**Full-size humanoid robot to carry soft skins**

**Who needs it and why**
- Laboratories that develop silicone faces and soft skins need a moving, adult-sized body to show and test them on.
- An integrator sets each robot up under a patient lift in the customer's room and looks after it there.

**What it must do**
- Two legs, two arms without hands and a head with a still silicone face; 21 driven axes in all.
- Arms that lift, spread, twist and bend; a trunk that turns; a head that turns and nods.
- Stand on both feet with the knees bent 60° without a time limit, and pass through a stance on one leg.
- Bend each knee to 100° and swing it at 400°/s.
- Hold 1.5 kg at the end of each outstretched arm, at least 550 mm from the shoulder.
- Let the face skin be changed without tools.

**Limits**
- Standing height 1.6 to 2.0 m; no wider than 600 mm with the arms down.
- Mass 50 kg.
- 48 V battery on board, for one hour of gentle motion.
- Dry indoor rooms up to 30 °C.

**Site and safety**
- It hangs from the lift's two cords, whose hooks take M8 lifting eyes to DIN 580. It may go limp without power.
- A stop button on the body and a radio stop must each cut all joint drives; releasing them must start nothing.
- The integrator should be able to exchange any joint drive on site with hand tools.

**Business**
- 30 robots a year.
- A premium research product: function comes before cost, but the volume must bear any tooling.
- The maker is a robot builder with machining, sheet-metal, printing, moulding and assembly shops. Outside suppliers cast, forge, weld, cut gears, heat-treat, coat and populate circuit boards.

## Design

## What the body has to hold

I expect the mass to land above the 50 kg target, so I size the structure for 57 kg, or 559 N.

- **Crouch:** at 60° of knee bend, the knee lies 174 mm off the line from hip to ankle. That asks 559 × 0.174 = 97 N m on one leg and 49 N m on each of two.
- **One leg, pelvis level:** the hip is 120 mm off the middle, so its roll axis holds 559 × 0.12 = 67 N m.
- **On the toes of one foot:** 559 × 0.135 = 75 N m at the ankle.
- **Arm straight out:** allowing 3.5 kg of arm at 300 mm, (1.5 × 0.635 + 3.5 × 0.3) × 9.81 = 20 N m.

## Spending 21 axes

| Choice | Taken | Rejected | Why it loses |
|---|---|---|---|
| Leg axes | 5: hip roll, yaw, pitch; knee; ankle pitch | 6, with ankle roll | With 4 in each arm, 1 in the waist and 2 in the neck, that makes 23 |
| Hip order | roll, yaw, pitch | yaw first | The roll drum ends 206 mm behind the yaw axis. At 45° it swings 146 mm inward, past the middle plane at 120 |
| Knee drive | on the hip pitch axis, with a rod | at the knee | Its motor, gears and bearing alone weigh 1.8 kg; 370 mm out, they cost the hip 6.6 N m |
| Ankle drive | across the upper shin, with a rod | in the foot | An 80 mm drum on an axis 55 mm up leaves 15 mm; sole and plate need 25 |
| Hip and knee gearing | planetary 9:1 | strain wave 80:1 | The motor's reflected inertia rises (80/9)² = 79 times, which a landing foot would feel |

Thigh and shin are 370 and 330 mm long. Upper arm and forearm are 290 and 345 mm.

## Four sizes of joint unit for nineteen axes

Each unit holds a frameless motor, gears, a crossed roller bearing, two angle sensors and its driver.

| Unit | Axes | Load, N m | Rated / peak, N m | Motor peak × ratio |
|---|---|---|---|---|
| 150 mm | knees | 49; briefly 97 | 65 / 200 | 23 × 9 = 207 |
| 128 mm | hip roll, pitch | briefly 67 in roll | 40 / 120 | 14 × 9 = 126 |
| 110 mm | hip yaw, waist | leg swing | 20 / 60 | 7 × 9 = 63 |
| 80 mm | ankles | briefly 75 | 24 / 80 | 2.4 × 36 = 86 |
| 80 mm | arms | 20 | 22 / 43 | 2.4 × 80 = 192, held to 43 for the gear |

In the arms, a 9:1 stage would give only 22 N m at peak. They get strain wave gears, which have almost no play at the root of a long arm. For yaw, a raised leg is about 7 kg at 370 mm, or 1 kg m²; 20 N m brings it to 180°/s in 0.16 s. The neck takes two bought servos rated 2.1 N m, against 2 kg × 9.81 × 0.06 = 1.2 N m.

On the toes of one foot, the load lies 289 mm ahead of the roll unit's bearing: 162 N m of tilt, or 323 doubled for a step. Twelve M3 screws clamp that bearing. I estimate that the clamp opens at 500 N m, still to be tested.

## A knee worked from the hip

Crank and lever are both 40 mm, so knee torque equals unit torque. The rod's true lever is 40 mm at 60° of bend but 20 mm at 0 and 120°. I limit the rod to 6 kN, so the controller tapers the peak from 200 to 120 N m at both ends.

A plain 13 × 10 mm aluminium rod would buckle at about 5.5 kN. A 15 mm square middle raises this to roughly 20 kN. The rod bows forward 8 mm round the knee shaft, which adds 6,000 × 8 / 562 = 85 MPa of bending.

At 120° the shin lands on two polyurethane rings. They take an estimated 28 J a knee. A free drop from standing brings 559 × 0.348 / 2 = 97 J, so the robot runs on its cords, which must catch it before the knees reach that stop.

## Hip brackets and the waist

The roll bracket's plate is 12 mm thick. Beside its slot 52 mm of width remains, and a doubled toe load gives 255,000 × 6 / (52 × 12²) = 204 MPa. That calls for 7075; its fatigue life at the slot's end has to be worked out.

Above the hips, a deck, a lattice cage and a waist plate form a box round the battery. Two pins stop the waist at 74°, beyond its ±70° range, so a hanging pelvis cannot wind up its cables.

## Making thirty a year

| Pieces | Material | Process and what it asks |
|---|---|---|
| Joint housings, shields, covers | 6061 | turned in two chuckings, then milled; round shapes |
| Output flanges, clamp rings, rotor bells | 7075 | turned and drilled; bells broached |
| Thighs, shins, hip brackets, pelvis plate | 7075 | milled from block; pockets with cutter radii |
| Deck, waist plate, ribs, feet | 6061 | milled |
| Cage sheets | 5052 | laser-cut flat |
| Knee cranks, heel pins | 42CrMo4 | machined, hardened, ground |
| Knee pins, ankle shafts and sleeves | 16MnCr5 | turned, case-hardened, ground |
| Body panels and limb shells | PA12 | sintered; ten shapes would need ten moulds |
| Face and collar skins | silicone | moulded, the only pieces that need a mould |
| Soles | natural rubber | cut from sheet |

Motors, gear sets, bearings, rod ends, battery, computer and switchgear are bought.

## Power, cables and stopping

The 48 V, 15 Ah pack feeds a 60 A fuse, a switch, a contactor and a board with seven fused branches: two knees, two hips, two arms and the waist. One cable per branch runs from unit to unit with power and CAN. Plugs are keyed, and one thumb screw locks each pair. Cables hang in loops past the hips and shoulders.

Button and radio each open two channels and drop the contactor. That cuts the nineteen joint units, and a self-holding relay keeps them off on release. The neck servos run on 12 V, which bypasses the contactor. With only the button's contact in that line, a radio stop would leave them live, and releasing the button would power them again. So a relay with its coil across the contactor's switches them too; its contact takes 16 A, against 9 A with both servos stalled. The coil's pair shares the stop button's cable, where a short to a live wire could hold the contactor in, so a diode on the power board blocks that way back. Both knees braking at peak return 2 × 200 × 8.4 = 3.4 kW; above 57.5 V a 1 ohm resistor takes 57.5² = 3.3 kW.

## Building it and getting back in

Joint units are built and bench-tested first. Then come the pelvis, each leg from the hip outward, the waist and trunk, the arms, the harness, the battery, the panels and the head. Once the pelvis panel is off, the battery slides out forward with the cage's front as its handle.

Knee, hip pitch and hip yaw units come out only with the thigh opened, and for that the shin must come off. Knee shaft and knee pin are pressed into it by 0.03 mm. The pin holds the harder: up to 86 MPa on 402 mm² at a friction of 0.2 makes 6.9 kN, which no hand pulls. So each has an M6 thread in its head for a puller that is to come with the robot, and 0.2 × 6,900 × 0.006 = 8.3 N m on the puller's screw draws it. The screw then goes through from the outer side and draws the sleeve by its floor. A longer one draws shaft and sleeve in again. A screw and washer hold the inner buffer ring, since glued on its pin it would keep the thigh shut.

## Against the brief

| Target | Verdict |
|---|---|
| 21 axes | Met |
| Height 1.6 to 2.0 m | Met: 1,781 mm |
| Width 600 mm | Met: 528 mm |
| Mass 50 kg | **Missed: about 57 kg**, mostly the nineteen joint units |
| Two-leg crouch at 60° | Met on torque, 49 of 65 N m; heat to be tested |
| One-leg stance | **Missed with a level pelvis**: the sole tips onto its edge. Torque is within peak, but on the toes only just: 75 of 80 N m at the ankle. That, time and balance to be tested |
| Knee 100° | Met: 120° |
| Knee 400°/s | Set for 480; to be tested |
| 1.5 kg at 550 mm | Not shown yet: 20 of 22 N m at 635 mm, with the arm's weight only allowed for. The arm must be weighed and its heat tested. The arm's end has no flange, so the load must be strapped on |
| Face change without tools | Met: magnets hold it, and the taped wig peels off first |
| One hour | To be tested; average draw must stay under 720 W |
| Indoors to 30 °C | To be tested; no outer seals |
| Lift | Static load met: 280 N an eye, where DIN 580 allows 1,370 N in a straight pull. A caught fall pulls harder: the cords' slack and stretch have to be worked out, then tested |
| Stops | Both stops cut all 21 drives, and releasing them starts nothing; to be tested |
| Drive exchange with hand tools | To be tested at every joint. Knee, hip pitch and hip yaw ask the most: the thigh must be opened for each, which takes the puller, turned by hand |
| Cost | Not costed; whether 30 robots a year bear the skins' moulds has to be worked out |

These weak spots remain:
- Feet 55 mm wide without ankle roll give little sideways balance. On one leg with a level pelvis, the leg leans 120 mm in 800, which tips the sole about 9° onto its edge.
- The small driver has no heat path to its cover. At full current it would overheat, so its thermistor must lower the current. If the torque left is too little, the cover needs a gap pad like the knee's.
- There is one contactor. If it welds, a stop depends on a CAN command to switch the drivers off.
- The neck's relay is single too. If it welds, or a short in its cable holds it, only the button cuts the two servos, and its release powers them again.
- Only the knee's bend and the waist have end stops close to their ranges; the controller guards the rest, but not in a limp robot. Where limp joints can strain cables or covers, stops must be added. The controller must also keep covers apart in combined poses.
- The collar skin goes on before the head, so changing it means taking the whole head off.

Four points still hold up the release. The second contactor and neck relay, the longer reach of the feet and the puller are not in the model below yet:
1. **Contactor and neck relay:** a second contactor must go in series, its mirror contact read too. So must a second neck relay, with its own coil wires. Room for both has to be found.
2. **Feet:** foot and sole must reach further inward, so that with the pelvis leaned the weight falls on a flat sole. Reach and lean have to be worked out, with up to 67 N m sideways on the ankle's bearings.
3. **Thigh:** a trial must show that the knee, hip pitch and hip yaw drives come out on site with the puller, and go back in.
4. **Mass:** does 57 kg suit the buyer? Shedding 7 kg would take smaller joint units, with less torque to spare.

design.py (build123d, millimetres) builds the pieces and their assembly, and ends with product, the parts list, where each made piece names the folder of its shop programs. Its other words: bodies: what moves as one, the first standing still; joins: how the copies of a body hold; joints: a tree, each at 0 in the pose drawn; stops: copies that meet at the end of a range; loops: pins that close a linkage; couples: gears, screws, belts and cables; cables: drawn only; order: each copy with the way it comes from, and how far; show: about six seconds of the product at work; yearly: how many are made in a year; spec: the ratings, loads, sizes and flows of such a product; drives: what moves each axis; tools: tool points with their payload; balances: it walks, flies, swims or balances; tolerances: datums, sizes and fits that matter, by piece. Part 1 of 5:

FILE: design.py
"""Full-size biped with a silicone head: 21 axes, about 57 kg, no hands. +x is its left, -y its front."""
import math
from collections import defaultdict
from functools import cache
from typing import NamedTuple

from build123d import *

# ---------------------------------------------------------------- skeleton
LEG_X, THIGH, SHIN, ANKLE_HEIGHT = 120, 370, 330, 55
ROLL_ABOVE_HIP, HIP_AHEAD = 45, 14  # the roll axis lies above the pitch axis, and that ahead of the yaw axis
WAIST_Y, WAIST_ABOVE_HIP = 45, 340
SHOULDER_X, SHOULDER_Y, SHOULDER_Z = 210, -5, 300  # from the waist
UPPER_ARM, FOREARM = 290, 345
NECK_Y, NECK_Z = -40, 495  # the head's pivot, from the waist
SIDES = {"right": -1, "left": 1}
POSE = {
    "right": {"hip roll": 0, "hip yaw": 0, "hip pitch": 17, "knee": 64, "ankle": 38, "shoulder pitch": -5, "shoulder roll": 1, "arm yaw": 0, "elbow": 0},
    "left": {"hip roll": -3, "hip yaw": 0, "hip pitch": 17, "knee": 48, "ankle": 31, "shoulder pitch": -4, "shoulder roll": 1, "arm yaw": 0, "elbow": 92},
}
HEAD_NOD = 8
RANGES = {"hip roll": (-10, 30), "hip yaw": (-45, 45), "hip pitch": (-57, 120), "knee": (0, 120), "ankle": (-40, 40), "waist": (-70, 70),
          "shoulder pitch": (-45, 150), "shoulder roll": (0, 100), "arm yaw": (-80, 80), "elbow": (0, 120), "neck yaw": (-80, 80), "neck pitch": (-25, 25)}
SPEEDS = {"hip roll": 240, "hip yaw": 180, "hip pitch": 240, "knee": 480, "ankle": 260, "waist": 120,
          "shoulder pitch": 180, "shoulder roll": 180, "arm yaw": 180, "elbow": 180, "neck yaw": 120, "neck pitch": 120}

# ---------------------------------------------------------------- fits and fasteners
SLIP, PILOT, TIGHT, LEAD = 0.04, 0.02, 0.03, 0.5  # off a spigot, off one that centres a bearing or gear, onto a press seat, lead-in chamfer
DRAW = 0.15  # a bearing's retainer stops so far short of its mate, and its screws squeeze the ring
BEARING_GRIP = 0.01  # off the bore for a ball bearing's outer ring, M7
# Screws are of class 12.9 (countersunk: 10.9) and go in with medium threadlocker. Glue on a round metal seat is retaining compound.
# Dowels are m6 in reamed H7 holes; they are drawn at their nominal size
PIN_GRIP = 0.02  # off the hole for a dowel that only its fit keeps in: the waist's stops and the ankle's cross pins
PITCH = {2.5: 0.45, 3: 0.5, 4: 0.7, 5: 0.8, 6: 1, 8: 1.25}
CLEARANCE = {2.5: 2.9, 3: 3.4, 4: 4.5, 5: 5.5, 6: 6.6, 8: 9}
CAP_HEAD = {2.5: 4.5, 3: 5.5, 4: 7, 5: 8.5, 6: 10, 8: 13}  # ISO 4762
KEY = {2.5: 2, 3: 2.5, 4: 3, 5: 4, 6: 5, 8: 6}
COUNTERBORE = {3: (6.5, 3.3), 4: (8, 4.4), 5: (9.5, 5.2)}
COUNTERSINK = 2.24  # x the thread, ISO 10642
INSERT_D, INSERT_LENGTH = 5, 6  # M4 heat-set insert
FRAME_DOWEL, FRAME_DOWEL_LENGTH, FRAME_DOWEL_PROUD = 4, 10, 3  # they square the plates of pelvis and trunk
PIN_POSITION = 0.025  # the zone for spigot and dowel of an arm or ankle module's output
DOWEL_SLOT = (0.6, 0.1)  # a slot is so much longer and wider than its dowel


# ---------------------------------------------------------------- joint modules: z is the axis, z = 0 the mounting face, the output looks to +z
class Module(NamedTuple):
    """One size of joint module."""
    name: str
    d: int
    bore: int  # of the crossed roller bearing
    stator_d: int
    stator_bore: int
    stack: int
    mount_circle: int
    output_circle: int
    motor_end: int  # behind the mounting face
    tooth: float  # module of the planetary gears
    ratio: int
    rated: int
    peak: int


YAW = Module("Yaw", 110, 60, 81, 58, 10, 96, 36, 30, 0.45, 9, 20, 60)
HIP = Module("Hip", 128, 70, 100, 72, 15, 108, 48, 35, 0.6, 9, 40, 120)
KNEE = Module("Knee", 150, 90, 120, 82, 20, 124, 54, 40, 0.7, 9, 65, 200)
ARM = Module("Arm", 80, 50, 64, 38, 12, 73, 32, 46, 0, -80, 22, 43)
ANKLE = ARM._replace(name="Ankle", motor_end=49, tooth=0.8, ratio=36, rated=24, peak=80)
LEG_MODULES = (YAW, HIP, KNEE)
# Suns are shifted by +0.5 module. One stage gives 1 + 96 / 12 = 9 in a leg module; the ankle has two of 1 + 60 / 12 = 6.
# Suns and planets are drawn at their pitch circles and rings at their root circles, without teeth
SUN_TEETH, LEG_RING_TEETH, ANKLE_RING_TEETH = 12, 96, 60
ROLLER_SECTION, ROLLER_WIDTH = 16, 8  # CRBS series: outside less bore, and width
INNER_SHOULDER, OUTER_SHOULDER = 4, 5  # over the roller's bore, and under its outside
WALL, FRONT_WALL, NOSE, LEG_FACE, LEG_SEAT = 7, 8, 12, 15, 2  # leg modules: the output face and the roller's rear face are heights
THIN_WALL = 2.5  # of a housing, between its screws
HUB_FLANGE, STATOR_FRONT, RING_FRONT = 12, 14, 7  # depths behind the mounting face
HUB_WALL, CLAMP_RING, CLAMP_SCREWS, CLAMP_INSET, CLAMP_HEEL = 3, 3.5, 12, 3, 11.5  # the clamp ring's screws and its heel lie so far inside the roller's bore
DRIVE_PIN, DRIVE_PIN_PROUD, RING_PIN, RING_PIN_BITE = 6, 4, 3, 2  # a cross pin ends in the ring's rim, 1.7 or more outside the tooth roots
ARM_PILOT, ARM_FACE, ARM_RING, ARM_RING_R = 62, 8, 6, 43  # arm modules: pilot, output face, and the ring that a bracket gives them
ARM_SEAT, ARM_CASE, CLAMP_DISC, SPLINE_FRONT, SPLINE_REAR, PILOT_REAR = 10, 13, 13, 24, 31, 7.7  # depths behind the mounting face
ARM_CENTRE, ARM_DOWEL, ARM_DOWEL_R, CASE_DOWEL, CASE_DOWEL_DEPTH = 12, 5, 21, 3, 7
CUP_CIRCLE, CUP_BORE, CUP_BOSS, CUP_D, DISC_SPIGOT, SPLINE_CIRCLE, SPLINE_D = 25, 16, 34, 43, 2, 52, 60
GEAR_BORE, GEAR_FLAT = 10, 4.5  # the wave generator's D bore
ANKLE_RING_D, ANKLE_RING_FRONT, ANKLE_RING_REAR, ANKLE_SHANK = 58, 14, 34, 7
ANKLE_STAGES = ((14.5, 24.5), (28, 32))  # depths of the planets' faces: output stage, input stage
ROTOR_BEARING, PILOT_BEARING = (15, 24, 5, 17.9), (8, 16, 5, 10.6)  # 6802 and 688: bore, outside, width, inner ring
WAVE_WASHER = 0.8  # fitted height. Each rotor is located by its rear bearing; the front one slides in its seat against this spring
SHIELD_FRONT, CASE_END, BEARING_REAR, BOARD_SEAT, COVER_FLOOR, COVER_END = 6, 7.5, 11, 15, 20.5, 22.5  # behind the motor's end
COVER_STEP, SUN_BORE, TAIL_BORE, KNEE_RIM = 3, 2.4, 6, (154, 9)  # the knee's drum ends in a raised rim
SUN_SPLINE, SUN_COLLAR = (17, 0.8, 20), (24, 1.5)  # DIN 5480 17 x 0.8 x 20, between the rotor's bearings; the collar that squares the bell: diameter, and depth behind the motor's end
SPLINE_PLAY = 0.1  # between the flanks of sun and bell; retaining compound fills it
STATOR_WALL_HOLES = (5, 72, 8)  # they lighten the wall round an inner-rotor motor and leave its seat whole: diameter, circle, number between two tie screws
GREASE_WALL, GREASE_GAP, SHAFT_SEAL = 2, 1, (13, 19, 3)  # the wall's rim, its gap to the wave generator, and the seal's bore, outside and width
BEARING_CAP, CAP_CIRCLE, CAP_FLAT = (21, 37, 2), 30, 16  # it holds the rear bearing against the wave generator's pull: bore, outside, thickness; the flat clears the motor's leads
SHIELD_WEB, SHIELD_HUB, SHIELD_RIM = 2.5, 32, 3
# The rotor's angle is read off a multipole disc, whose field dies out within 2 mm; so it does not disturb the output's magnet on the axis
POLE_DISC, DISC_SHOULDER, DISC_READ_R = (10, 30, 1.3), 12.4, 11.2  # bore, outside, thickness; behind the motor's end; radius of its chip
SPINDLE_D, SPINDLE_DEPTH, ARM_SPINDLE, OUTPUT_MAGNET, MAGNET_FACE = 2, 10, 65, (5, 3), 13  # the magnet is a ring on the spindle's end; the ferritic spindle carries the flux across its bore
MAGNET_ROOM = 8.5  # the bore in a steel sun's tail stands well off that magnet, whose flux it would otherwise short
BOARD_D, KNEE_BOARD_D, BOARD_FLAT, BOARD_THICK = 62, 100, 25, 1.6
BOARD_ANGLES, KNEE_BOARD_ANGLES, BOARD_EDGE = (90, 210, 300), (60, 180, 300), 4
BOARD_BOSS, BOARD_BARE = 5, 6.5  # a driver touches metal on three bosses only, within the circles that are bare of copper
BOARD_PROPS, SPACER = [(25, -12.5), (25, 12.5)], (3.2, 6, 5)  # two nylon spacers back the knee's driver against its gap pad
BOARD_HOLES = (2.7, 3.2)  # for the screws of the drivers and of the power board
GAP_PAD = (-3, 27, 74, 1.6)  # between the knee's transistors and its cover: x from, x to, width, thickness
LEAD_ANGLE, LEAD_HOLE_R, LEAD_TUBE_FRONT = -28, 20, 20  # a leg motor's leads pass its rotor in a tube
LAMP, LAMP_R = 3, 34
SOCKET, KNEE_SOCKET = (15, 5.5, 9), (16, 8.2, 12)  # XT30 (2+2), and XT60 with two signal pins: width, height, length of the housing
SOCKET_TAILS, SOCKET_POST, SOCKET_PLAY, PLUG_LENGTH = 4, 6, 0.1, 8  # the post between a module's two sockets takes the screw that locks both plugs
CLIP, KNEE_CLIP, CLIP_FOOT, CLIP_WIDTH = (9, 4, 5), (11, 5.5, 8), 3, 8  # cable clips: the eye beside and above the screw, and its bore


class Wiring(NamedTuple):
    """A motor's PTFE leads, their way through the end shield, and the wire holes of its driver"""
    lead: float
    bore: float
    tube: float
    phase_hole: float
    phases: list
    supply_hole: float
    supply: list  # plus and minus of the inlet, then of the outlet
    signals: list  # CAN in, CAN out, thermistor, lamp


WIRING = Wiring(1.8, 4.5, 6, 1.7, [(17.6, y) for y in (12, 0, -12)], 2, [(22.4, y) for y in (8, 13, -8, -13)], [(18.4, 19), (18.4, -19), (22.4, 2.6), (22.4, -2.6)])  # 1 mm2
KNEE_WIRING = Wiring(2.6, 6, 7, 2.7, [(31, y) for y in (25, 0, -25)], 3.2, [(42, y) for y in (6, 13, -6, -13)], [(42, 19), (42, -19), (44, 0)])  # 2.5 mm2

# ---------------------------------------------------------------- hip: from the hip's centre, +x outward
FORK_X, FORK_R, FORK_TOP, FORK_ARM, FORK_NECK, FORK_ROOT, FORK_COUNTERBORE = -34, 66, 90, 12, 36, 6, 11
YAW_SEAT_Z, YAW_PLATE_R = FORK_TOP + LEG_FACE, 57
ROLL_FACE_Y, ROLL_PLATE, ROLL_PLATE_R, ROLL_ROOT = 131, 12, 38, 10
STOP_LUG_ANGLES, STOP_LUG_R = (-45, 15), 52.5  # they stand beyond the yaw range; every range is kept by the controller

# ---------------------------------------------------------------- thigh and knee
THIGH_HALF, THIGH_HEAD_X, THIGH_ROOM, THIGH_FLOOR = 19, 30, 9, 16
THIGH_FRONT, THIGH_WALL, CRANK_ROOM_R, KNEE_BOSS_R = -53, 4.5, 65, 27  # under the shell
KNEE_CRANK, LEVER_ANGLE, KNEE_PIN = 40, 30, 12  # the lever leans forward from the shin's line
CRANK_R, CRANK_THICK, CRANK_BOSS, CRANK_EYE_R, PIN_ROOT, E_CLIP = 35, 6, 9.5, 13, 0.4, (9, 18.5, 1.1)  # DIN 6799: groove, outside, thickness
ROD_WIDTH, ROD_THICK, ROD_EYE_R, NEEDLE_D = 13, 10, 13, 16
ROD_BELLY, ROD_NECK, ROD_FLAT, ROD_RUN_OUT = 15, 70, 22, 6  # square against buckling, narrow where it leaves the crank's room, flat at the eyes
ROD_BOW, ROD_BOW_AT, ROD_BOW_END, ROD_BOW_R = 8, 38, 92, 30  # the rod bows forward round the knee shaft: how far, its crest and its end above the lower eye, and its radius
KNEE_BEARING, ANKLE_BEARING = (25, 42, 9, 30.1), (20, 26, 12)  # 6905, and needle cup HK2012
THIGH_RIM_R, THIGH_RIM_ANGLES = 70, (170, 190, 210, 10, -45)
THIGH_SPINE_SCREWS = [(27, -125), (25, -215), (22, -318)]
THIGH_DOWELS, THIGH_DOWEL, THIGH_DOWEL_DEPTH = [(0, THIGH_RIM_R), (23, -282)], 6, 9  # the lower one lines up the knee's bearings, the upper one stands in a slot
THIGH_SHELL_SCREWS, THIGH_SHELL_PROP = [(26, -170), (24, -245)], (-34, -284)
THIGH_CLIPS = [(28, -100), (23, -264)]

# ---------------------------------------------------------------- shin, ankle and foot
SHIN_HALF, SHIN_SLOT, SHIN_SLIM, SHIN_FRONT, SHIN_WEB, SHIN_CHAMFER = 28, 20, 12, -50, -45, 6
SHIN_ROWS = [(60, SHIN_HALF, SHIN_FRONT), (-130, SHIN_HALF, SHIN_FRONT), (-225, SHIN_SLIM, -33), (-SHIN - 30, SHIN_SLIM, -29)]  # z, half width, front
SHIN_CHANNEL, SHIN_STEP = -26, (-37, -166)  # floors of the channel down its back
SHIN_HOLES = [(-1, 4, [(2, -246), (-9, -246)]), (-1, 3, [(-14, -150), (-22, -150)]), (1, 3, [(-33, -53), (-41, -53)])]  # pairs for cable ties: side, diameter, places
ANKLE_MOTOR = (6, -100)
SHIN_HOLLOW = (54, -40, 24)  # in the back edge of both cheeks: y, z, radius
# At full bend the hollows land on two polyurethane rings on a pin through the thigh, set in its outer half with retaining compound. Rod and ankle motor stay clear even if the rings are crushed flat
BUFFER, BUFFER_PIN, BUFFER_HOLE, BUFFER_ANGLE = (10, 32, 10), 60, 10.2, 195  # bore, outside, width; the pin's length, and its hole in the inner half; where in the hollow the ring bears
BUFFER_WASHER, BUFFER_THREAD = (6.4, 18, 1.6), 10  # an M6 screw in the pin's end holds the inner ring, which must come off before the thigh can be opened
ANKLE_CRANK, ANKLE_CRANK_THICK, ANKLE_ROD_X, ANKLE_BOSS_R = 45, 7, 44, 23
ANKLE_ROD = math.hypot(ANKLE_MOTOR[0], SHIN + ANKLE_MOTOR[1])
ROD_END_REACH, ROD_END_BALL, ROD_THREAD, ROD_ENGAGED = 36, 12, 20, 12  # M8, ISO 12240-4
ROD_D, ROD_RELIEF, ROD_LENGTH = 11, (2.5, 6.4), round(ANKLE_ROD - 2 * ROD_END_REACH + 2 * ROD_ENGAGED)
TOE, HEEL, FOOT_WIDTH, FOOT_PLATE, SOLE = 135, 90, 55, 5, 20
LUG_INSIDE, LUG_OUTSIDE, LUG_R, HEEL_PIN = 13, 21, 19, 12
BOSS_OUTSIDE, ANKLE_HUB_R, HEEL_HUB_R, THRUST_WASHER = 26, 17, 9.5, 1
TOE_HOLES = [(x, -119) for x in (-17, 17)]
ANKLE_WINDOWS, ANKLE_SPOKE, LINER = (36, 41, 64), 3, 0.5  # of the ankle's cover: diameters of the middle window and of the ring of six


class Pivot(NamedTuple):
    """A stepped shaft from the outer side and a sleeve from the inner side, both headed, drawn together by one M6 screw"""
    name: str
    head: int
    outer: int
    inner: int
    half: float  # from the middle to each head
    waist: float  # from the middle to each shoulder
    short: float  # the shaft ends so far from the sleeve's floor, so that the screw clamps the shin
    fit: float  # onto the outer diameter


# The knee's pivots are pressed into both cheeks of the shin, and their heads are drawn down on them; the gap at the tip shuts before the cheeks can pinch the bearings or the rod
KNEE_PIVOT = Pivot("Knee shaft", 34, 30, KNEE_BEARING[0], SHIN_HALF, THIGH_HALF + 0.1, 0.2, TIGHT)
ROD_PIVOT = Pivot("Knee pin", 20, 16, KNEE_PIN, SHIN_HALF, ROD_THICK / 2 + 0.3, 0.2, TIGHT)
ANKLE_PIVOT = Pivot("Ankle shaft", 32, ANKLE_BEARING[0], 15, BOSS_OUTSIDE + THRUST_WASHER + 0.05, SHIN_SLIM, 0.5, -0.01)
PIVOT_HEAD, PIVOT_FLOOR, PIVOT_KEY, PIVOT_KEY_DEPTH = 2, 4, 6, 4  # a hexagon key holds a knee's shaft while its screw is turned
PIVOT_PULL = 18  # below the key's socket an M6 thread, down to this depth, takes the puller's screw; the same screw draws a sleeve by its floor

# ---------------------------------------------------------------- pelvis: from the middle between the hips
PELVIS_Y = ROLL_FACE_Y + LEG_FACE  # the pelvis plate's back
DECK_Z, PLATE, CAGE_HALF, CAGE_FRONT, CAGE_BACK, CAGE_SHEET = 196, 10, 112, -10, 100, 3
RIB_X = CAGE_HALF - PLATE / 2
DECK_SCREWS = [(x, PELVIS_Y - NOSE / 2) for x in (-68, -30, 30, 68)] + [(s * RIB_X, y) for s in (-1, 1) for y in (65, 115)]
RIB_SCREWS = [(s * RIB_X, z) for s in (-1, 1) for z in (150, 178)]
WAIST_PLATE, WAIST_BAY = 12, (36, 96, 43.5)  # the plate is whole from its front to the axis; behind that the cables swing in two bays: x from, x to, front edge
CAGE_ROWS = (DECK_Z + PLATE / 2, WAIST_ABOVE_HIP - WAIST_PLATE / 2)
CAGE_SIDE_SCREWS = [(y, z) for y in (5, 45, 85) for z in CAGE_ROWS]
CAGE_FRONT_SCREWS = [(x, z) for x in (-90, 0, 90) for z in CAGE_ROWS]
PELVIS_LUGS, SEAT_LUGS = [(-2, 255), (-2, 310)], [(92, 255), (92, 310)]
CAGE_DOWELS, DECK_DOWELS = [(y, z) for y in (25, 75) for z in CAGE_ROWS], [(x, PELVIS_Y - NOSE / 2) for x in (-55, 55)]
DECK_SLOT, DECK_SLOT_PLACE = (68, 28), (60, 114)  # for the cables to the trunk
BATTERY, BATTERY_TRACK = (200, 96, 104), 1.5  # it slides in a track in the deck, with the cage's front as its handle
BATTERY_Z = DECK_Z + PLATE - BATTERY_TRACK
BATTERY_SCREWS = [(x, z) for x in (-51, 51) for z in (214, 274)]
BATTERY_POLE, POLE_PORT, POLE_PLUG, POLE_NOSE, POLE_OUT = (8, 238), 20, 16, 12, 128  # a plug on each side; the red one is on the right
POWER_BOARD, POWER_Y, POWER_SPACER = (150, 90), 38, SPACER[2]
POWER_SCREWS = [(x, y) for x in (-48, 48) for y in (-40, 40)]
BRANCH_PITCH, BRANCH_Y, INLET, FUSE_PLACE, BRAKE_FUSE = 20.5, -23, (9, 35), (-3, -7), (46.5, 32.2)  # the power board's sockets, a branch's fuse, and the brake resistor's
CONVERTER_SOCKET, AUX_SOCKET, BUTTON_SOCKET, CAN_SOCKET, COIL_SOCKET, BRAKE_SOCKET = (-64, 38), (-64, 22), (-30, 38), (-16, -41), (30, 38), (66, 39)
# the switchgear lies sheltered between the hips, on the front of the pelvis plate; only the switch's knob and the charge socket's mouth pass through it.
# The brake resistor lies on the plate's back, in the open air and away from battery and plastics
CONTACTOR_Z, SWITCH_Z, SWITCH_HOLE, MAIN_FUSE, BRAKE_RESISTOR, CHARGE_SOCKET, CHARGE_MOUTH = 130, 170, 28, (-85, 150), (0, 112), (84, 180), 12
CONTACTOR_BOX, SWITCH_BOX, FUSE_BOX, RESISTOR_BOX, CHARGE_BOX = (64, 40, 46), (64, 32, 26), (64, 30, 24), (140, 26, 20), (34, 18, 18)
IMU_Y, PELVIS_CLIP, KNEE_FEED_CLIP = 116, (50, 109), (28, 33)
RIB_PORT, RIB_POCKET, MINUS_CLIP = (84, 172), 13, (84, -1)  # the plus lead passes a grommet in the right rib, the minus lead a clip under the deck's front edge
WAIST_STOP, WAIST_STOPS = (8, 20), [(49, 77), (49, 103)]  # two pins under the trunk meet the waist plate at 74 degrees each way

# ---------------------------------------------------------------- trunk: from the waist
TRUNK_HALF, TRUNK_SIDE, TRUNK_TOP, TRUNK_BACK, TRUNK_SHEET = 110, 4, 352, 85, 3
TRUNK_FRONT_LOW, TRUNK_FRONT_HIGH = -57, -70
TRUNK_ROWS = (LEG_FACE - NOSE / 2, TRUNK_TOP - PLATE / 2)
TRUNK_SIDE_SCREWS = [(y, TRUNK_ROWS[0]) for y in (-40, 15, 70)] + [(y, TRUNK_ROWS[1]) for y in (-60, 45, 72)]
TRUNK_DOWELS = [(y, z) for y in (-15, 30) for z in TRUNK_ROWS]
TRUNK_BACK_SCREWS = [(x, z) for x in (-80, -32, 32, 80) for z in TRUNK_ROWS]
CHEST_LUGS, BACK_LUGS = [(-46, 40), (-52, 115), (-58, 220)], [(72, 50), (72, 230)]
SHOULDER_RING_D, SHOULDER_RING_CIRCLE = 102, 91
EYE_BOLTS = [(-92, 74), (92, 74)]  # for the cords it hangs on
FORMER_SCREWS = [(x, y) for x in (-72, 72) for y in (-48, 16)]
COMPUTER_Z, CONVERTER_Z, STOP_Z, RECEIVER_Z, RECEIVER_BOX = 190, 100, 290, 320, (60, 36, 20)
NECK_RELAY, NECK_RELAY_BOX, NECK_RELAY_HALF = (51, 256), (28, 32, 20), 9  # on the board plate's back, beside the stop button; its screws stand so far from its middle
PORT, PORT_D = (68, 318), 18  # for the arm's cable
RISER_Y, RISER_SLOT, TRUNK_CLIP = 68, (48, 18), (56, 104)  # the cables from the pelvis

# ---------------------------------------------------------------- arm: from the shoulder's centre, +x outward
PITCH_FACE_X = TRUNK_HALF + TRUNK_SIDE + ARM_FACE - SHOULDER_X
ROLL_SEAT_Y, ARM_PLATE, ARM_PLATE_R, ARM_YAW_Z = -34, 8, 28, -118
ARM_SHELL_SCREWS, ARM_SHELL_PROPS = [(35, -33), (35, 33)], (-70, -200)
ARM_CLIP = 23  # along the inner edge of the link's shelf, toward the back
LINK_RECESS = (19, -31, -60, 1.5)  # in the link's front: half width, top, bottom, depth
ZERO_LUG, ZERO_LUG_R, ZERO_LUG_ANGLES = (21, 31, 4), 24.5, (0, 55)  # a gauge is laid against this lug to set the shoulder's zero: radii and thickness, and where its screws stand
FOREARM_WAIST, FOREARM_SLOT = (28.5, -15, 23), (21, 25.5, -20, 42)  # the plate is waisted (y, z, diameter), and a slot (radii, angles) leaves its rim standing as a horn
BAR_WINDOWS, BAR_WINDOW, BAR_SLOT = ((-86, -140), (-156, -224)), 11, (12.5, 4.5)  # each window has a slot on both sides: from the middle, and width
BLOCK_SEAM = (-287, 1)
TUBE_D, TUBE_BORE, TUBE_FLOOR, TUBE_SPIGOT = 46, 42, 6, 16
ELBOW_SEAT_X, ELBOW_TOP, ELBOW_ROOF = 30, 47, 6
FOREARM_PLATE, FOREARM_ROOT, BAR_END, BAR = 7, -64, -255, (28, 36)
BAR_SCREWS, BLOCK_SCREWS = [(0, -10), (0, 10)], [(0, -9), (0, 9)]
BLOCK_HOLLOW, BLOCK_HOLLOW_HALF = [(17, BAR_END - 8, 3), (19, -318, 6), (13, -332, 6)], 13
FOREARM_SHELL_SCREWS, FOREARM_SHELL_PROP = [(0, -148), (0, -232)], (4, -78)

# ---------------------------------------------------------------- neck and head: from the head's pivot
# The face is a still one: eyes, lids and jaw have no drives
SERVO_DEPTH, SERVO_WIDTH, SERVO_NEAR, SERVO_FAR, HORN, HORN_CIRCLE = 44, 34, 14, 45, 5, 20
SERVO_FOOT_SCREWS = [(x, y) for x in (-8, 38) for y in (-12, 12)]
SERVO_END_SCREWS = [(x, y) for x in (-12, 12) for y in (-8, 8)]
YOKE, NECK_R, NECK_PLAY, NECK_FLARE = 6, 46, 2, (-36, 21)  # below that height the head leaves the neck a cone of that half angle
HEAD_PLATE_Z, HEAD_PLATE, HEAD_PLATE_FRONT, HEAD_PLATE_BACK, SKULL_SCREW_X = 70, 8, -116, 36, 24
SKIN, SKULL_WALL, SKULL_SPLIT = 2, 2.5, 8
NAPE = 12  # the skull's rim is cut blunt so far below the pivot, square to the neck when the head is laid back
EYE_X, EYE_Y, EYE_Z, EYE_R, IRIS = 30, -118, 42, 13, 11
EAR = (72, -24, 38)
SKIN_MAGNETS, MAGNET_D, MAGNET_THICK = [(0, -134, 8), (0, -127.8, -35)], 6, 2  # behind the nose and the lower lip

# ---------------------------------------------------------------- sculpted bodies: rows of z, x from, x to, y from, y to, fullness
SHELL, PROP_GAP = 2.5, 0.6
CHEST = [(4, -123, 123, -104, 20, 3.2), (80, -127, 127, -116, 30, 3.1), (170, -139, 139, -138, 40, 3), (265, -154, 154, -156, 30, 3), (310, -154, 154, -156, 24, 3), (332, -149, 149, -150, 20, 3)]
BACK = [(4, -123, 123, 10, 104, 4.5), (110, -128, 128, 10, 116, 4), (250, -138, 138, 10, 120, 4), (340, -134, 134, 10, 110, 4.5)]
PELVIS = [(162, -172, 172, -98, 40, 3.6), (212, -172, 172, -97, 40, 3.6), (232, -160, 160, -88, 40, 3.4), (254, -130, 130, -66, 40, 3.2), (285, -124, 124, -56, 40, 3.2), (336, -124, 124, -56, 40, 3.2)]
SEAT = [(215, -126, 126, 50, 156, 4), (275, -124, 124, 50, 146, 4), (336, -123, 123, 50, 148, 4.5)]
THIGH_SHELL = [(-362, -40, 42, -70, 60, 3.4), (-300, -42, 47, -78, 72, 3), (-240, -45, 54, -86, 86, 2.9), (-180, -48, 61, -94, 94, 3), (-80, -50, 60, -102, 94, 3)]
UPPER_ARM_SHELL = [(-232, -44, 47, -48, 56, 2.8), (-170, -50, 51, -55, 58, 3), (-110, -54, 54, -59, 60, 3.1), (-60, -54, 54, -59, 62, 3.1), (-34, -52, 52, -58, 56, 3.1)]
FOREARM_SHELL = [(-286, -30, 33, -33, 33, 2.6), (-220, -40, 41, -42, 43, 2.5), (-140, -52, 50, -51, 58, 2.4), (-80, -50, 53, -52, 54, 2.7), (-28, -48, 54, -50, 50, 3)]
END_BLOCK = [(-FOREARM, -6, 6, -8, 8, 2.5), (-341, -12, 12, -15, 15, 3), (-326, -17, 17, -23, 23, 4), (-300, -18, 18, -25, 25, 4.5), (BAR_END, -16, 16, -21, 21, 5)]
COLLAR = [(326, -160, 160, -158, 80, 1.9), (350, -164, 164, -136, 80, 1.9), (370, -162, 162, -110, 72, 1.9), (387, -142, 142, -94, 52, 1.9), (397, -102, 102, -90, 38, 1.9),
          (409, -63, 63, -88, 28, 1.9), (432, -48, 48, -86, 18, 2), (454, -NECK_R, NECK_R, -86, 6, 2), (480, -NECK_R, NECK_R, -86, 6, 2)]
HEAD = [(-64, -10, 10, -102, -74, 2), (-60, -21, 21, -113, -52, 2), (-52, -33, 33, -122, -24, 2), (-38, -48, 48, -129, 10, 2.05), (-16, -60, 60, -134, 38, 2.15), (10, -69, 69, -136, 50, 2.35),
        (40, -73, 73, -137, 60, 2.5), (75, -76, 76, -140, 70, 2.5), (110, -74, 74, -135, 70, 2.4), (142, -63, 63, -117, 56, 2.2), (164, -43, 43, -90, 30, 2), (176, -14, 14, -50, -10, 2)]
WIG = [(-12, -65, 65, -130, 52, 2.2), (20, -74, 74, -140, 63, 2.4), (48, -82, 82, -143, 78, 2.4), (76, -91, 91, -146, 96, 2.4), (115, -90, 90, -146, 98, 2.3),
       (150, -79, 79, -131, 84, 2.2), (176, -57, 57, -102, 54, 2), (191, -16, 16, -48, -2, 2)]
HAIRLINE = [(-170, 112), (-116, 107), (-90, 98), (-64, 79), (-42, 70), (-20, 72), (-3, 58), (-2, 20), (16, -4), (120, -4)]
FRINGE = [(-52, 95), (-44, 109), (-31, 126), (-36, 109), (-20, 115), (-12, 111), (8, 130), (20, 113), (27, 121), (38, 108), (52, 95)]
# swellings of the face: x, z, half width, half height, height; each stands on both sides
SOCKETS = [(EYE_X - 2, EYE_Z + 1, 20, 13, -6), (EYE_X + 1, EYE_Z, 14, 9, 3)]
FEATURES = [(0, 38, 7, 14, 2.5), (0, 22, 8, 11, 5), (0, 11, 9, 8, 5.5), (0, 3, 9.5, 6.5, 7), (14, 0, 6, 6, 8), (0, -14, 16, 8, 1.5), (6, -23, 13, 4, 4.5),
            (5, -33, 12, 4.5, 5), (10, -28, 16, 1.8, -1.2), (0, -55, 17, 9, 2), (42, 8, 18, 18, 3), (33, 65, 19, 3.5, 3.5)]
# The collarbones rise from a notch. Above them the shoulders' ridge sweeps back, and leaves a hollow on each side that takes the chin of the bowed and turned head
COLLARBONES, SHOULDER_SWEEP = [(28, 352, 18, 7, 5), (60, 362, 22, 7, 5), (95, 372, 24, 7, 5)], [(78, 403, 34, 21, 48)]
UPPER_ARM_BULGE = [(0, -126, 26, 14, 1.5)]  # over the corner of the link


# ================================================================ sketches and features
TOP = (Align.CENTER, Align.CENTER, Align.MAX)
BOTTOM = (Align.CENTER, Align.CENTER, Align.MIN)
X, Y, Z = Vector(1, 0, 0), Vector(0, 1, 0), Vector(0, 0, 1)


def polar(r, angle):
    return r * math.cos(math.radians(angle)), r * math.sin(math.radians(angle))


def bolt_circle(d, count, start=0):
    return [polar(d / 2, start + k * 360 / count) for k in range(count)]


def frame(origin, z_dir, x_dir, side=1):
    """A place on the left half; side -1 gives its twin on the right."""
    origin, z_dir, x_dir = (Vector(side * v.X, v.Y, v.Z) for v in map(Vector, (origin, z_dir, x_dir)))
    return Plane(origin, x_dir, z_dir).location


def on_x(x, spots, way=1, side=1):
    return [frame((x, y, z), X * way, Z, side) for y, z in spots]


def on_y(y, spots, way=1):
    return [frame((x, y, z), Y * way, Z) for x, z in spots]


def on_z(z, spots, way=1, side=1):
    return [frame((x, y, z), Z * way, X, side) for x, y in spots]


def within(outer, places):
    return [outer * place for place in places]


def at_x(x):
    return Plane.YZ.offset(x)


def at_y(y):
    """Sketches in x and z; extrudes toward -y."""
    return Plane.XZ.offset(-y)


def at_z(z):
    return Plane.XY.offset(z)


def polygon(plane, corners):
    """Corners (u, v), or (u, v, size): a positive size rounds the corner, a negative one chamfers it."""
    with BuildSketch(plane) as sketch:
        with BuildLine():
            Polyline([c[:2] for c in corners], close=True)
        make_face()
        for u, v, size in (c for c in corners if len(c) > 2):
            corner = sketch.vertices().sort_by_distance((u, v, 0))[0]
            fillet(corner, size) if size > 0 else chamfer(corner, -size)
    return sketch.sketch


def belt(plane, wheels):
    """The outline of a belt that runs anticlockwise round wheels (u, v, r); it passes inside one with a negative r, and 0 is a corner."""
    runs = []
    for (u0, v0, r0), (u1, v1, r1) in zip(wheels, wheels[1:] + wheels[:1]):
        out = math.atan2(v1 - v0, u1 - u0) - math.acos((r0 - r1) / math.hypot(u1 - u0, v1 - v0))
        normal = Vector(math.cos(out), math.sin(out))
        runs.append((Vector(u0, v0) + normal * r0, Vector(u1, v1) + normal * r1))
    with BuildSketch(plane) as sketch:
        with BuildLine():
            for (start, end), (onward, _) in zip(runs, runs[1:] + runs[:1]):
                Line(start, end)
                if (onward - end).length > 1e-6:
                    TangentArc(end, onward, tangent=end - start)
        make_face()
    return sketch.sketch


def rectangle(plane, u0, u1, v0, v1, r=0):
    return polygon(plane, [(u, v, r) if r else (u, v) for u, v in ((u0, v0), (u1, v0), (u1, v1), (u0, v1))])


def turned(*corners, mode=Mode.ADD):
    """Revolves corners (diameter, z) or (diameter, z, size) about Z."""
    revolve(polygon(Plane.XZ, [(c[0] / 2, *c[1:]) for c in corners]), Axis.Z, mode=mode)


def ring(bore, d, z0, z1, edge=0):
    turned(*[(u, z, -edge) if edge and u else (u, z) for u, z in ((bore, z0), (d, z0), (d, z1), (bore, z1))])


def cut(sketch, depth, both=False):
    extrude(sketch, depth, both=both, mode=Mode.SUBTRACT)


def drill(places, d, depth, mouth=0):
    """Holes along -z of each place, with a 90 degree mouth of that diameter."""
    with Locations(*places):
        Cylinder(d / 2, depth, align=TOP, mode=Mode.SUBTRACT)
        if mouth:
            Cone(d / 2, mouth / 2, (mouth - d) / 2, align=TOP, mode=Mode.SUBTRACT)


def seat(places, d, depth):
    drill(places, d, depth, d + 2 * LEAD)


def tap(places, m, depth, blind=True):
    drill(places, m, depth)
    if blind:
        drill(places, round(m - PITCH[m], 1), depth + 3 * PITCH[m])


def clear(places, m, depth):
    drill(places, CLEARANCE[m], depth)


def counterbore(places, m, depth):
    clear(places, m, depth)
    drill(places, *COUNTERBORE[m])


def countersink(places, m, depth):
    drill(places, CLEARANCE[m], depth, COUNTERSINK * m)


def sunk(places, m):
    """Where the screws' heads bear in their counterbores."""
    return [place * Pos(0, 0, -COUNTERBORE[m][1]) for place in places]


def scallops(z, depth, r, width, quarters=range(4)):
    """Thins a housing's wall from inside, out to that radius, between its four screws."""
    with BuildSketch(at_z(z)) as arcs:
        for k in quarters:
            with BuildLine(mode=Mode.PRIVATE):
                arc = CenterArc((0, 0), r - width / 2, 90 * k - 45 + (land := round(math.degrees((width / 2 + 3) / (r - width / 2)))), 90 - 2 * land)
            SlotArc(arc, width)
    cut(arcs.sketch, depth)


def root(plane, corner, u, v, r):
    """The section of a fillet in an inside corner whose two faces run along the signs u and v."""
    with BuildSketch(plane) as sketch:
        with Locations((corner[0] + u * r / 2, corner[1] + v * r / 2)):
            Rectangle(r, r)
        with Locations((corner[0] + u * r, corner[1] + v * r)):
            Circle(r, mode=Mode.SUBTRACT)
    return sketch.sketch


def handed(part, side):
    """Makes the right-hand piece of a left-hand one."""
    if side < 0:
        mirror(part.part, Plane.YZ, mode=Mode.REPLACE)


# ---------------------------------------------------------------- sculpted bodies
def smooth_rows(rows, count):
    """Rows at even steps, on curves that pass through the given ones without overshoot."""
    steps = [math.hypot(b[0] - a[0], max(abs(v - u) for u, v in zip(a[1:5], b[1:5]))) for a, b in zip(rows, rows[1:])]
    rates = [[(v - u) / h for u, v in zip(a, b)] for a, b, h in zip(rows, rows[1:], steps)]
    slopes = [rates[0], *([2 * p * q / (p + q) if p * q > 0 else 0 for p, q in zip(a, b)] for a, b in zip(rates, rates[1:])), rates[-1]]
    out = []
    for i in range(count):
        s, k = i * sum(steps) / (count - 1), 0
        while k < len(steps) - 1 and s > steps[k]:
            s, k = s - steps[k], k + 1
        t, h = s / steps[k], steps[k]
        out.append([(1 + 2 * t) * (1 - t) ** 2 * a + t * (1 - t) ** 2 * h * p + t * t * (3 - 2 * t) * b + t * t * (t - 1) * h * q
                    for a, b, p, q in zip(rows[k], rows[k + 1], slopes[k], slopes[k + 1])])
    return out


def swelling(x, z, swellings):
    return sum(high * math.exp(-((x - s * x0) / wide) ** 2 - ((z - z0) / tall) ** 2) for x0, z0, wide, tall, high in swellings for s in (-1, 1))


def sculpted(rows, count=14, points=28, swellings=(), locks=0, sweeps=()):
    """A smooth solid through the rows. Swellings shape its front, and sweeps move front and back rearward; locks is the depth of the strands of hair."""
    sections = []
    for z, x0, x1, y0, y1, n in smooth_rows(rows, count):
        outline = []
        for k in range(points):
            turn = 2 * math.pi * k / points
            turn += 0.7 * math.sin(turn) * bool(swellings and not sweeps)
            u, v = math.sin(turn), math.cos(turn)
            r = (abs(u) ** n + abs(v) ** n) ** (-1 / n) * (1 + locks * math.sin(23 * turn + z / 22) * (0.7 + 0.3 * math.sin(7 * turn - z / 15)))
            x, y = (x0 + x1 + (x1 - x0) * r * u) / 2, (y0 + y1 + (y1 - y0) * r * v) / 2
            outline.append((x, y - swelling(x, z, swellings) * min(max(-3 * v, 0), 1) + swelling(x, z, sweeps), z))
        sections.append(Wire([Edge.make_spline(outline, periodic=True, parameters=list(range(points + 1)))]))
    return Solid.make_loft(sections)


def inset(rows, wall, past=1, drop=0):
    """The rows of the room inside a shell. It runs past both ends, or stops short of them if past is negative; drop lowers it."""
    low, high = rows[0][0], rows[-1][0]
    return [(z + past * (2 * (z - low) / (high - low) - 1) - drop, x0 + wall, x1 - wall, y0 + wall, y1 - wall, n) for z, x0, x1, y0, y1, n in rows]


def shell(rows, drop=0, **shape):
    add(sculpted(rows, **shape))
    add(sculpted(inset(rows, SHELL, 1 + drop, drop), **shape), mode=Mode.SUBTRACT)


def keep(sketch):
    extrude(sketch, 400, both=True, mode=Mode.INTERSECT)


# ---------------------------------------------------------------- how links meet modules
def roller_d(m):
    return m.bore + ROLLER_SECTION


def nose_d(m):
    return roller_d(m) + 6


def gear_d(m):
    return m.stator_bore - 2 * HUB_WALL if m in LEG_MODULES else ANKLE_RING_D


def sun_d(m):
    return SUN_TEETH * m.tooth


def ring_pitch(m):
    return (LEG_RING_TEETH if m in LEG_MODULES else ANKLE_RING_TEETH) * m.tooth


def ring_root(m):
    return ring_pitch(m) + 1.5 * m.tooth


def planet_circle(m):
    return (ring_pitch(m) + sun_d(m)) / 2


def planet_d(m):
    return (ring_pitch(m) - sun_d(m)) / 2 - 0.4


def cage_d(m):
    """A carrier passes the ring's tooth tips."""
    return math.floor(ring_pitch(m) - 4 * m.tooth)


def mount_screws(m):
    """On the far face of the bracket that carries the module."""
    return on_z(NOSE if m in LEG_MODULES else ARM_RING, bolt_circle(m.mount_circle, 6, 30))


def output_screws(m, thick=0):
    """On the far face of a link of that thickness."""
    return on_z((LEG_FACE if m in LEG_MODULES else ARM_FACE) + thick, bolt_circle(m.output_circle, 6, 30))


def cover_screws(m, z, way=-1):
    return on_z(z, bolt_circle(m.d - WALL, 4, 45), way)


def wiring(m):
    return KNEE_WIRING if m == KNEE else WIRING


def lead_hole(m):
    return polar(m.d / 2 - THIN_WALL - wiring(m).tube / 2, LEAD_ANGLE) if m in LEG_MODULES else (LEAD_HOLE_R, 0)


def cut_mount(m, place):
    """The pilot bore and screw holes by which a bracket carries a module."""
    mouth = [place * Rot(180, 0, 0)]
    if m in LEG_MODULES:
        seat(mouth, nose_d(m), NOSE)
        counterbore(within(place, mount_screws(m)), 5, NOSE)
    else:
        seat(mouth, ARM_PILOT, ARM_RING)
        countersink(within(place, mount_screws(m)), 3, ARM_RING)


def cut_output(m, place, thick, flush=False):
    """The holes by which a link sits on a module's output: three drive pins on a leg, a centring spigot and a dowel on an arm."""
    screws = within(place, output_screws(m, thick))
    if m in LEG_MODULES:
        (counterbore if flush else clear)(screws, 5, thick)
        seat(within(place, on_z(LEG_FACE, bolt_circle(planet_circle(m), 3), -1)), DRIVE_PIN, thick)
    else:
        (countersink if flush else clear)(screws, 4, thick)
        seat(within(place, on_z(ARM_FACE, [(0, 0)], -1)), ARM_CENTRE, thick)
        seat(within(place, on_z(ARM_FACE, [(ARM_DOWEL_R, 0)], -1)), ARM_DOWEL, thick)


# each module's place in the frame of the link that carries it; its socket looks along the last direction
def roll_place(side=1, socket=-X):
    return frame((0, PELVIS_Y, ROLL_ABOVE_HIP), -Y, socket, side)


def yaw_place(side=1, socket=-X):
    return frame((0, 0, YAW_SEAT_Z), -Z, socket, side)


def pitch_place(side=1, socket=Z):
    return frame((FORK_X, 0, 0), X, socket, side)


def knee_place(side=1, socket=-Z):
    return frame((THIGH_HEAD_X, 0, 0), -X, socket, side)


def ankle_place(side=1, socket=-Y):
    return frame((SHIN_SLOT, *ANKLE_MOTOR), X, socket, side)


def shoulder_pitch_place(side=1, socket=-Z):
    return frame((PITCH_FACE_X - ARM_FACE, 0, 0), X, socket, side)


def shoulder_roll_place(side=1, socket=-X):
    return frame((0, ROLL_SEAT_Y, 0), -Y, socket, side)


def arm_yaw_place(side=1, socket=-X):
    return frame((0, 0, ARM_YAW_Z), -Z, socket, side)


def elbow_place(side=1, socket=Z):
    return frame((ELBOW_SEAT_X, 0, 0), X, socket, side)


WAIST_PLACE = frame((0, 0, LEG_FACE), -Z, X)
LEVER = polar(KNEE_CRANK, 90 + LEVER_ANGLE)


# ================================================================ standard parts
def hex_socket(m, top, depth):
    with BuildSketch(at_z(top)) as socket:
        RegularPolygon(KEY[m] / 2, 6, major_radius=False)
    cut(socket.sketch, -depth)


def make_screw(m, length):
    with BuildPart() as part:
        turned((0, -length), (m, -length, -0.12 * m), (m, 0), (CAP_HEAD[m], 0), (CAP_HEAD[m], m, -0.1 * m), (0, m))
        hex_socket(m, m, 0.55 * m)
    return part.part


def make_flat_screw(m, length):
    with BuildPart() as part:
        turned((0, -length), (m, -length, -0.1 * m), (m, -(COUNTERSINK - 1) * m / 2), (COUNTERSINK * m, 0), (0, 0))
        with BuildSketch():
            RegularPolygon(m / 3, 6, major_radius=False)
        extrude(amount=-0.44 * m, mode=Mode.SUBTRACT)
    return part.part


def make_pin(d, length):
    with BuildPart() as part:
        ring(0, d, 0, length, min(0.1 * d, 0.6))
    return part.part


def make_ring(bore, d, width, edge=0):
    """A bearing ring, shim, spacer or magnet, standing on z = 0."""
    with BuildPart() as part:
        ring(bore, d, 0, width, edge)
    return part.part


def make_inner_ring(bearing):
    return make_ring(bearing[0], bearing[3], bearing[2])


def make_outer_ring(bearing):
    return make_ring(bearing[3] + 0.1, bearing[1], bearing[2], 0.3)


def roller(m):
    return m.bore, roller_d(m), ROLLER_WIDTH, m.bore + 7.5


def make_wave_washer(bearing):
    """Drawn as the flat ring that its waves fill when it is fitted"""
    return make_ring(bearing[1] - 3, bearing[1] - 0.2, WAVE_WASHER)

def make_insert():
    with BuildPart() as part:
        ring(4, INSERT_D, -INSERT_LENGTH, 0)
    return part.part


def make_e_clip():
    groove, outside, thick = E_CLIP
    with BuildPart() as part:
        ring(groove, outside, 0, thick)
        cut(rectangle(at_z(0), 0, outside, -0.42 * groove, 0.42 * groove), thick)
    return part.part


def make_cable_clip(size):
    """The screw stands on z; the cable runs along x."""
    beside, above, bore = size
    with BuildPart() as part:
        extrude(rectangle(at_x(0), -CLIP_WIDTH / 2, beside, 0, CLIP_FOOT), CLIP_WIDTH / 2, both=True)
        with Locations(*on_x(0, [(beside, above)])):
            Cylinder(above, CLIP_WIDTH)
        drill(on_x(CLIP_WIDTH / 2, [(beside, above)]), bore, CLIP_WIDTH)
        clear(on_z(CLIP_FOOT, [(0, 0)]), 3, CLIP_FOOT)
    return part.part


def make_thumb_screw():
    """DIN 653 M3x12."""
    with BuildPart() as part:
        turned((0, -12), (3, -12, -0.4), (3, 0), (12, 0, -0.3), (12, 2.5, -0.3), (0, 2.5))
    return part.part


def slot(plane, length, width):
    with BuildSketch(plane) as sketch:
        SlotOverall(length, width) if length > width else Circle(width / 2)
    return sketch.sketch


def dowel_slot(plane, spot, other, d, depth):
    """The slot for one of two dowels. It points at the other, and takes up the error in their distance."""
    along = Vector(other) - Vector(spot)
    cut(slot(plane * Pos(spot) * Rot(0, 0, math.degrees(math.atan2(along.Y, along.X))), *(d + play for play in DOWEL_SLOT)), depth)


def arc_slot(plane, inside, outside, start, end):
    with BuildSketch(plane) as sketch:
        with BuildLine(mode=Mode.PRIVATE):
            arc = CenterArc((0, 0), (inside + outside) / 2, start, end - start)
        SlotArc(arc, outside - inside)
    return sketch.sketch


def make_grommet(length, width, grip):
    """For a hole of that length and width in a plate from z = 0 to grip."""
    with BuildPart() as part:
        extrude(slot(at_z(0), length, width), grip)
        for z in (-1.5, grip):
            extrude(slot(at_z(z), length + 4, width + 4), 1.5)
        cut(slot(at_z(-1.5), length - 3, width - 3), grip + 3)
    return part.part


def make_nut():
    with BuildPart() as part:
        with BuildSketch():
            RegularPolygon(13 / 2, 6, major_radius=False)
        extrude(amount=4)
        turned((8, 0), (15.2, 0, -0.9), (15.2, 4, -0.9), (8, 4), mode=Mode.INTERSECT)
    return part.part


def make_rod_end():
    """ISO 12240-4, M8: the ball's axis is z, the shank points to +x."""
    with BuildPart() as part:
        ring(0, 24, -4.5, 4.5, 1)
        with Locations(frame((ROD_END_REACH, 0, 0), X, Z)):
            Cylinder(12.5 / 2, ROD_END_REACH - 13, align=TOP)
        extrude(rectangle(at_z(0), 8, 14, -6, 6), 4, both=True)
        Sphere(8.02, mode=Mode.SUBTRACT)
        drill([frame((ROD_END_REACH, 0, 0), X, Z)], 8, 16)
    return part.part


def make_rod_end_ball():
    with BuildPart() as part:
        ring(8, 20, -ROD_END_BALL / 2, ROD_END_BALL / 2)
        Sphere(8, mode=Mode.INTERSECT)
    return part.part


def make_eye_bolt():
    """DIN 580 M8."""
    with BuildPart() as part:
        turned((0, -13), (8, -13, -0.8), (8, 0), (20, 0), (20, 4), (12, 8), (0, 8))
        with Locations(Pos(0, 0, 19) * Rot(90, 0, 0)):
            Torus(14, 4)
    return part.part


# ================================================================ leg modules: outer rotor round a planetary stage
def hub_thread(m):
    return 3 if m == YAW else 4


def hub_circle(m):
    return roller_d(m) + 4 * hub_thread(m) - 2


def hub_screws(m):
    return on_z(-HUB_FLANGE, bolt_circle(hub_circle(m), 12, 15) if m == YAW else bolt_circle(hub_circle(m), 6), -1)


def clamp_screws(m, z):
    return on_z(z, bolt_circle(m.bore - 2 * CLAMP_INSET, CLAMP_SCREWS, 15), -1)


def carrier_screws(m, z):
    return on_z(z, bolt_circle(planet_circle(m), 3, 60) if m in LEG_MODULES else posts_of(m))


def posts_of(m):
    """A carrier's three posts stand between its planets."""
    return bolt_circle(cage_d(m) - 7, 3, 60)


def ring_rear(m):
    return -RING_FRONT - m.stack - 2


def ring_pins(m):
    """The ring gear is bonded in its seat; four cross pins lock it against turning and sliding. Each place is at a pin's inner end."""
    z, start = (-STATOR_FRONT - 2.2, 30) if m in LEG_MODULES else (-ANKLE_STAGES[1][0], 0)
    return [frame((*polar(gear_d(m) / 2 - RING_PIN_BITE, a), z), (*polar(1, a), 0), Z) for a in range(start, 360, 90)]


def ring_pin_mouths(m):
    return [place * Pos(0, 0, ring_pin_depth(m)) for place in ring_pins(m)]


def ring_pin_depth(m):
    return RING_PIN_BITE + (HUB_WALL if m in LEG_MODULES else (m.d - gear_d(m)) // 2)


ROTOR_SEAT = ROTOR_BEARING[1] - BEARING_GRIP
FLANGE_REAR = LEG_SEAT + DRAW


def make_housing(m):
    end, room, lip = -m.motor_end - CASE_END, m.d - 2 * WALL, LEG_SEAT + ROLLER_WIDTH
    rim = [(m.d, end + KNEE_RIM[1]), (KNEE_RIM[0], end + KNEE_RIM[1], -1), (KNEE_RIM[0], end, -LEAD)] if m == KNEE else [(m.d, end, -LEAD)]
    with BuildPart() as part:
        turned((roller_d(m) - OUTER_SHOULDER, NOSE), (nose_d(m) - SLIP, NOSE, -LEAD), (nose_d(m) - SLIP, 0), (m.d, 0, -LEAD), *rim, (room, end, -LEAD),
               (room, -FRONT_WALL), (roller_d(m), -FRONT_WALL, -LEAD), (roller_d(m), lip), (roller_d(m) - OUTER_SHOULDER, lip))
        scallops(end, -end - FRONT_WALL, m.d / 2 - THIN_WALL, 14)
        tap([p * Pos(0, 0, -NOSE) for p in mount_screws(m)], 5, FRONT_WALL, blind=False)
        tap([p * Pos(0, 0, FRONT_WALL - HUB_FLANGE) for p in hub_screws(m)], hub_thread(m), FRONT_WALL, blind=False)
        tap(cover_screws(m, end), 3, 8)
        if m != YAW:
            drill(on_z(-FRONT_WALL, bolt_circle(m.mount_circle, 4, 15) + bolt_circle(m.mount_circle, 4, -15), -1), 12, FRONT_WALL - THIN_WALL)
    return part.part


def make_stator_hub(m):
    """Its spigot clamps the crossed roller's outer ring; the countersunk heads key it against the reaction torque."""
    end, spigot, room, flange = -m.motor_end, roller_d(m) - PILOT, roller_d(m) - OUTER_SHOULDER, hub_circle(m) + 3 * hub_thread(m)
    floor, bore, boss = end + ROTOR_BEARING[2] + WAVE_WASHER, ROTOR_BEARING[1] + PILOT, ROTOR_BEARING[1] + 6
    with BuildPart() as part:
        turned((room, LEG_SEAT), (spigot, LEG_SEAT, -LEAD), (spigot, -FRONT_WALL - DRAW), (flange, -FRONT_WALL - DRAW), (flange, -HUB_FLANGE), (m.stator_bore + 4, -HUB_FLANGE),
               (m.stator_bore + 4, -STATOR_FRONT), (m.stator_bore - SLIP, -STATOR_FRONT), (m.stator_bore - SLIP, end + 3, -LEAD), (boss, end + 3), (boss, end), (bore, end, -0.3), (bore, floor),
               (20, floor), (20, floor + 1.5), (gear_d(m) - 4, floor + 1.5), (gear_d(m) - 4, ring_rear(m)), (gear_d(m), ring_rear(m)), (gear_d(m), -RING_FRONT, -LEAD), (room, -RING_FRONT))
        countersink(hub_screws(m), hub_thread(m), HUB_FLANGE - FRONT_WALL)
        drill(ring_pin_mouths(m), RING_PIN, HUB_WALL + 1)
    return part.part


def make_output_flange(m):
    shoulder, rim, thick = LEG_SEAT + ROLLER_WIDTH, m.bore + INNER_SHOULDER, LEG_FACE - FLANGE_REAR
    face = [(2 * CRANK_R, LEG_FACE, -LEAD), (2 * CRANK_R, NOSE + 1), (rim, NOSE + 1, -LEAD)] if m == KNEE else [(rim, LEG_FACE, -LEAD)]
    with BuildPart() as part:
        turned((0, LEG_FACE), *face, (rim, shoulder), (m.bore, shoulder), (m.bore, FLANGE_REAR, -LEAD), (0, FLANGE_REAR))
        tap(output_screws(m), 5, thick, blind=False)
        tap(clamp_screws(m, FLANGE_REAR), 3, 8)
        counterbore(carrier_screws(m, LEG_FACE), 4, thick)
        drill(on_z(LEG_FACE, bolt_circle(planet_circle(m), 3)), DRIVE_PIN, thick)
        drill(on_z(FLANGE_REAR, [(0, 0)], -1), SPINDLE_D, LEG_SEAT + SPINDLE_DEPTH - FLANGE_REAR)
        if m == KNEE:
            drill(on_z(FLANGE_REAR, bolt_circle(m.bore - 16, 6, 30), -1), 10, 10)
    return part.part


def make_clamp_ring(m):
    """It clamps the crossed roller's inner ring to the output flange. With 3.4 kN on each screw, a hip's stays shut under a tilting moment of 500 N m, a yaw module's under 430."""
    with BuildPart() as part:
        ring(m.bore - 2 * CLAMP_HEEL, m.bore + INNER_SHOULDER, LEG_SEAT - CLAMP_RING, LEG_SEAT)
        clear(clamp_screws(m, LEG_SEAT - CLAMP_RING), 3, CLAMP_RING)
    return part.part


def make_ring_gear(m):
    with BuildPart() as part:
        ring(ring_root(m), gear_d(m) - SLIP, ring_rear(m), -RING_FRONT, 0.3)
        drill(ring_pin_mouths(m), RING_PIN, ring_pin_depth(m))
    return part.part


def make_carrier(m):
    """With its three planets; their pins go on through the output flange as drive pins."""
    rear, cage, bore, boss = ring_rear(m), cage_d(m), math.ceil(sun_d(m) + 4 * m.tooth), round(planet_circle(m)) + 12
    with BuildPart() as part:
        turned((bore, FLANGE_REAR), (boss, FLANGE_REAR), (boss, -2), (cage, -2), (cage, -RING_FRONT + 1), (bore, -RING_FRONT + 1))
        ring(bore, cage, rear - 3, rear - 0.5)
        with Locations(*on_z(rear, bolt_circle(planet_circle(m), 3))):
            Cylinder(planet_d(m) / 2, m.stack + 2, align=BOTTOM)
        with Locations(*on_z(rear - 1, bolt_circle(planet_circle(m), 3))):
            Cylinder((DRIVE_PIN - SLIP) / 2, LEG_FACE + DRIVE_PIN_PROUD - rear + 1, align=BOTTOM)
        with Locations(*on_z(rear - 1, posts_of(m))):
            Cylinder(3, m.stack + 5, align=BOTTOM)
        drill(carrier_screws(m, FLANGE_REAR), 4, FLANGE_REAR + RING_FRONT - 1)
    return part.part


def spline_teeth(hub=False):
    """The corners of the spline on the sun's shaft, or of the broach for its hub. The involute flanks are drawn straight"""
    size, tooth, count = SUN_SPLINE
    middle, foot, tip = size / 2 - 0.55 * tooth, size / 2 - 1.1 * tooth, size / 2 - 0.1 * tooth * (not hub)
    half = lambda r: math.pi * middle / count / 2 + (middle - r) * math.tan(math.radians(30)) + hub * SPLINE_PLAY / 2
    flanks = [Vector(r, side * half(r)) for r, side in ((foot, -1), (tip, -1), (tip, 1), (foot, 1))]
    return [tuple(corner.rotate(Axis.Z, k * 360 / count))[:2] for k in range(count) for corner in flanks]


def make_sun_gear(m):
    """It is the rotor's shaft: both bearings sit on it, and the bell on its spline between them."""
    end, journal, (collar, depth) = -m.motor_end, ROTOR_BEARING[0], SUN_COLLAR
    nose = end + ROTOR_BEARING[2]
    with BuildPart() as part:
        turned((SUN_BORE, -RING_FRONT), (sun_d(m), -RING_FRONT, -0.3), (sun_d(m), nose, 1), (journal, nose, -0.3), (journal, end), (17.5, end), (17.5, end - 0.5), (collar, end - 0.5),
               (collar, end - depth), (journal, end - depth), *shaft_tail(end, bore=MAGNET_ROOM)[2:], (MAGNET_ROOM, end), (SUN_BORE, end))
        with BuildSketch(at_z(end - depth)):
            add(polygon(Plane.XY, spline_teeth()))
            Circle(MAGNET_ROOM / 2, mode=Mode.SUBTRACT)
        extrude(amount=depth - SHIELD_FRONT)
    return part.part


def stator_front(m):
    return -STATOR_FRONT if m in LEG_MODULES else 11 - m.motor_end
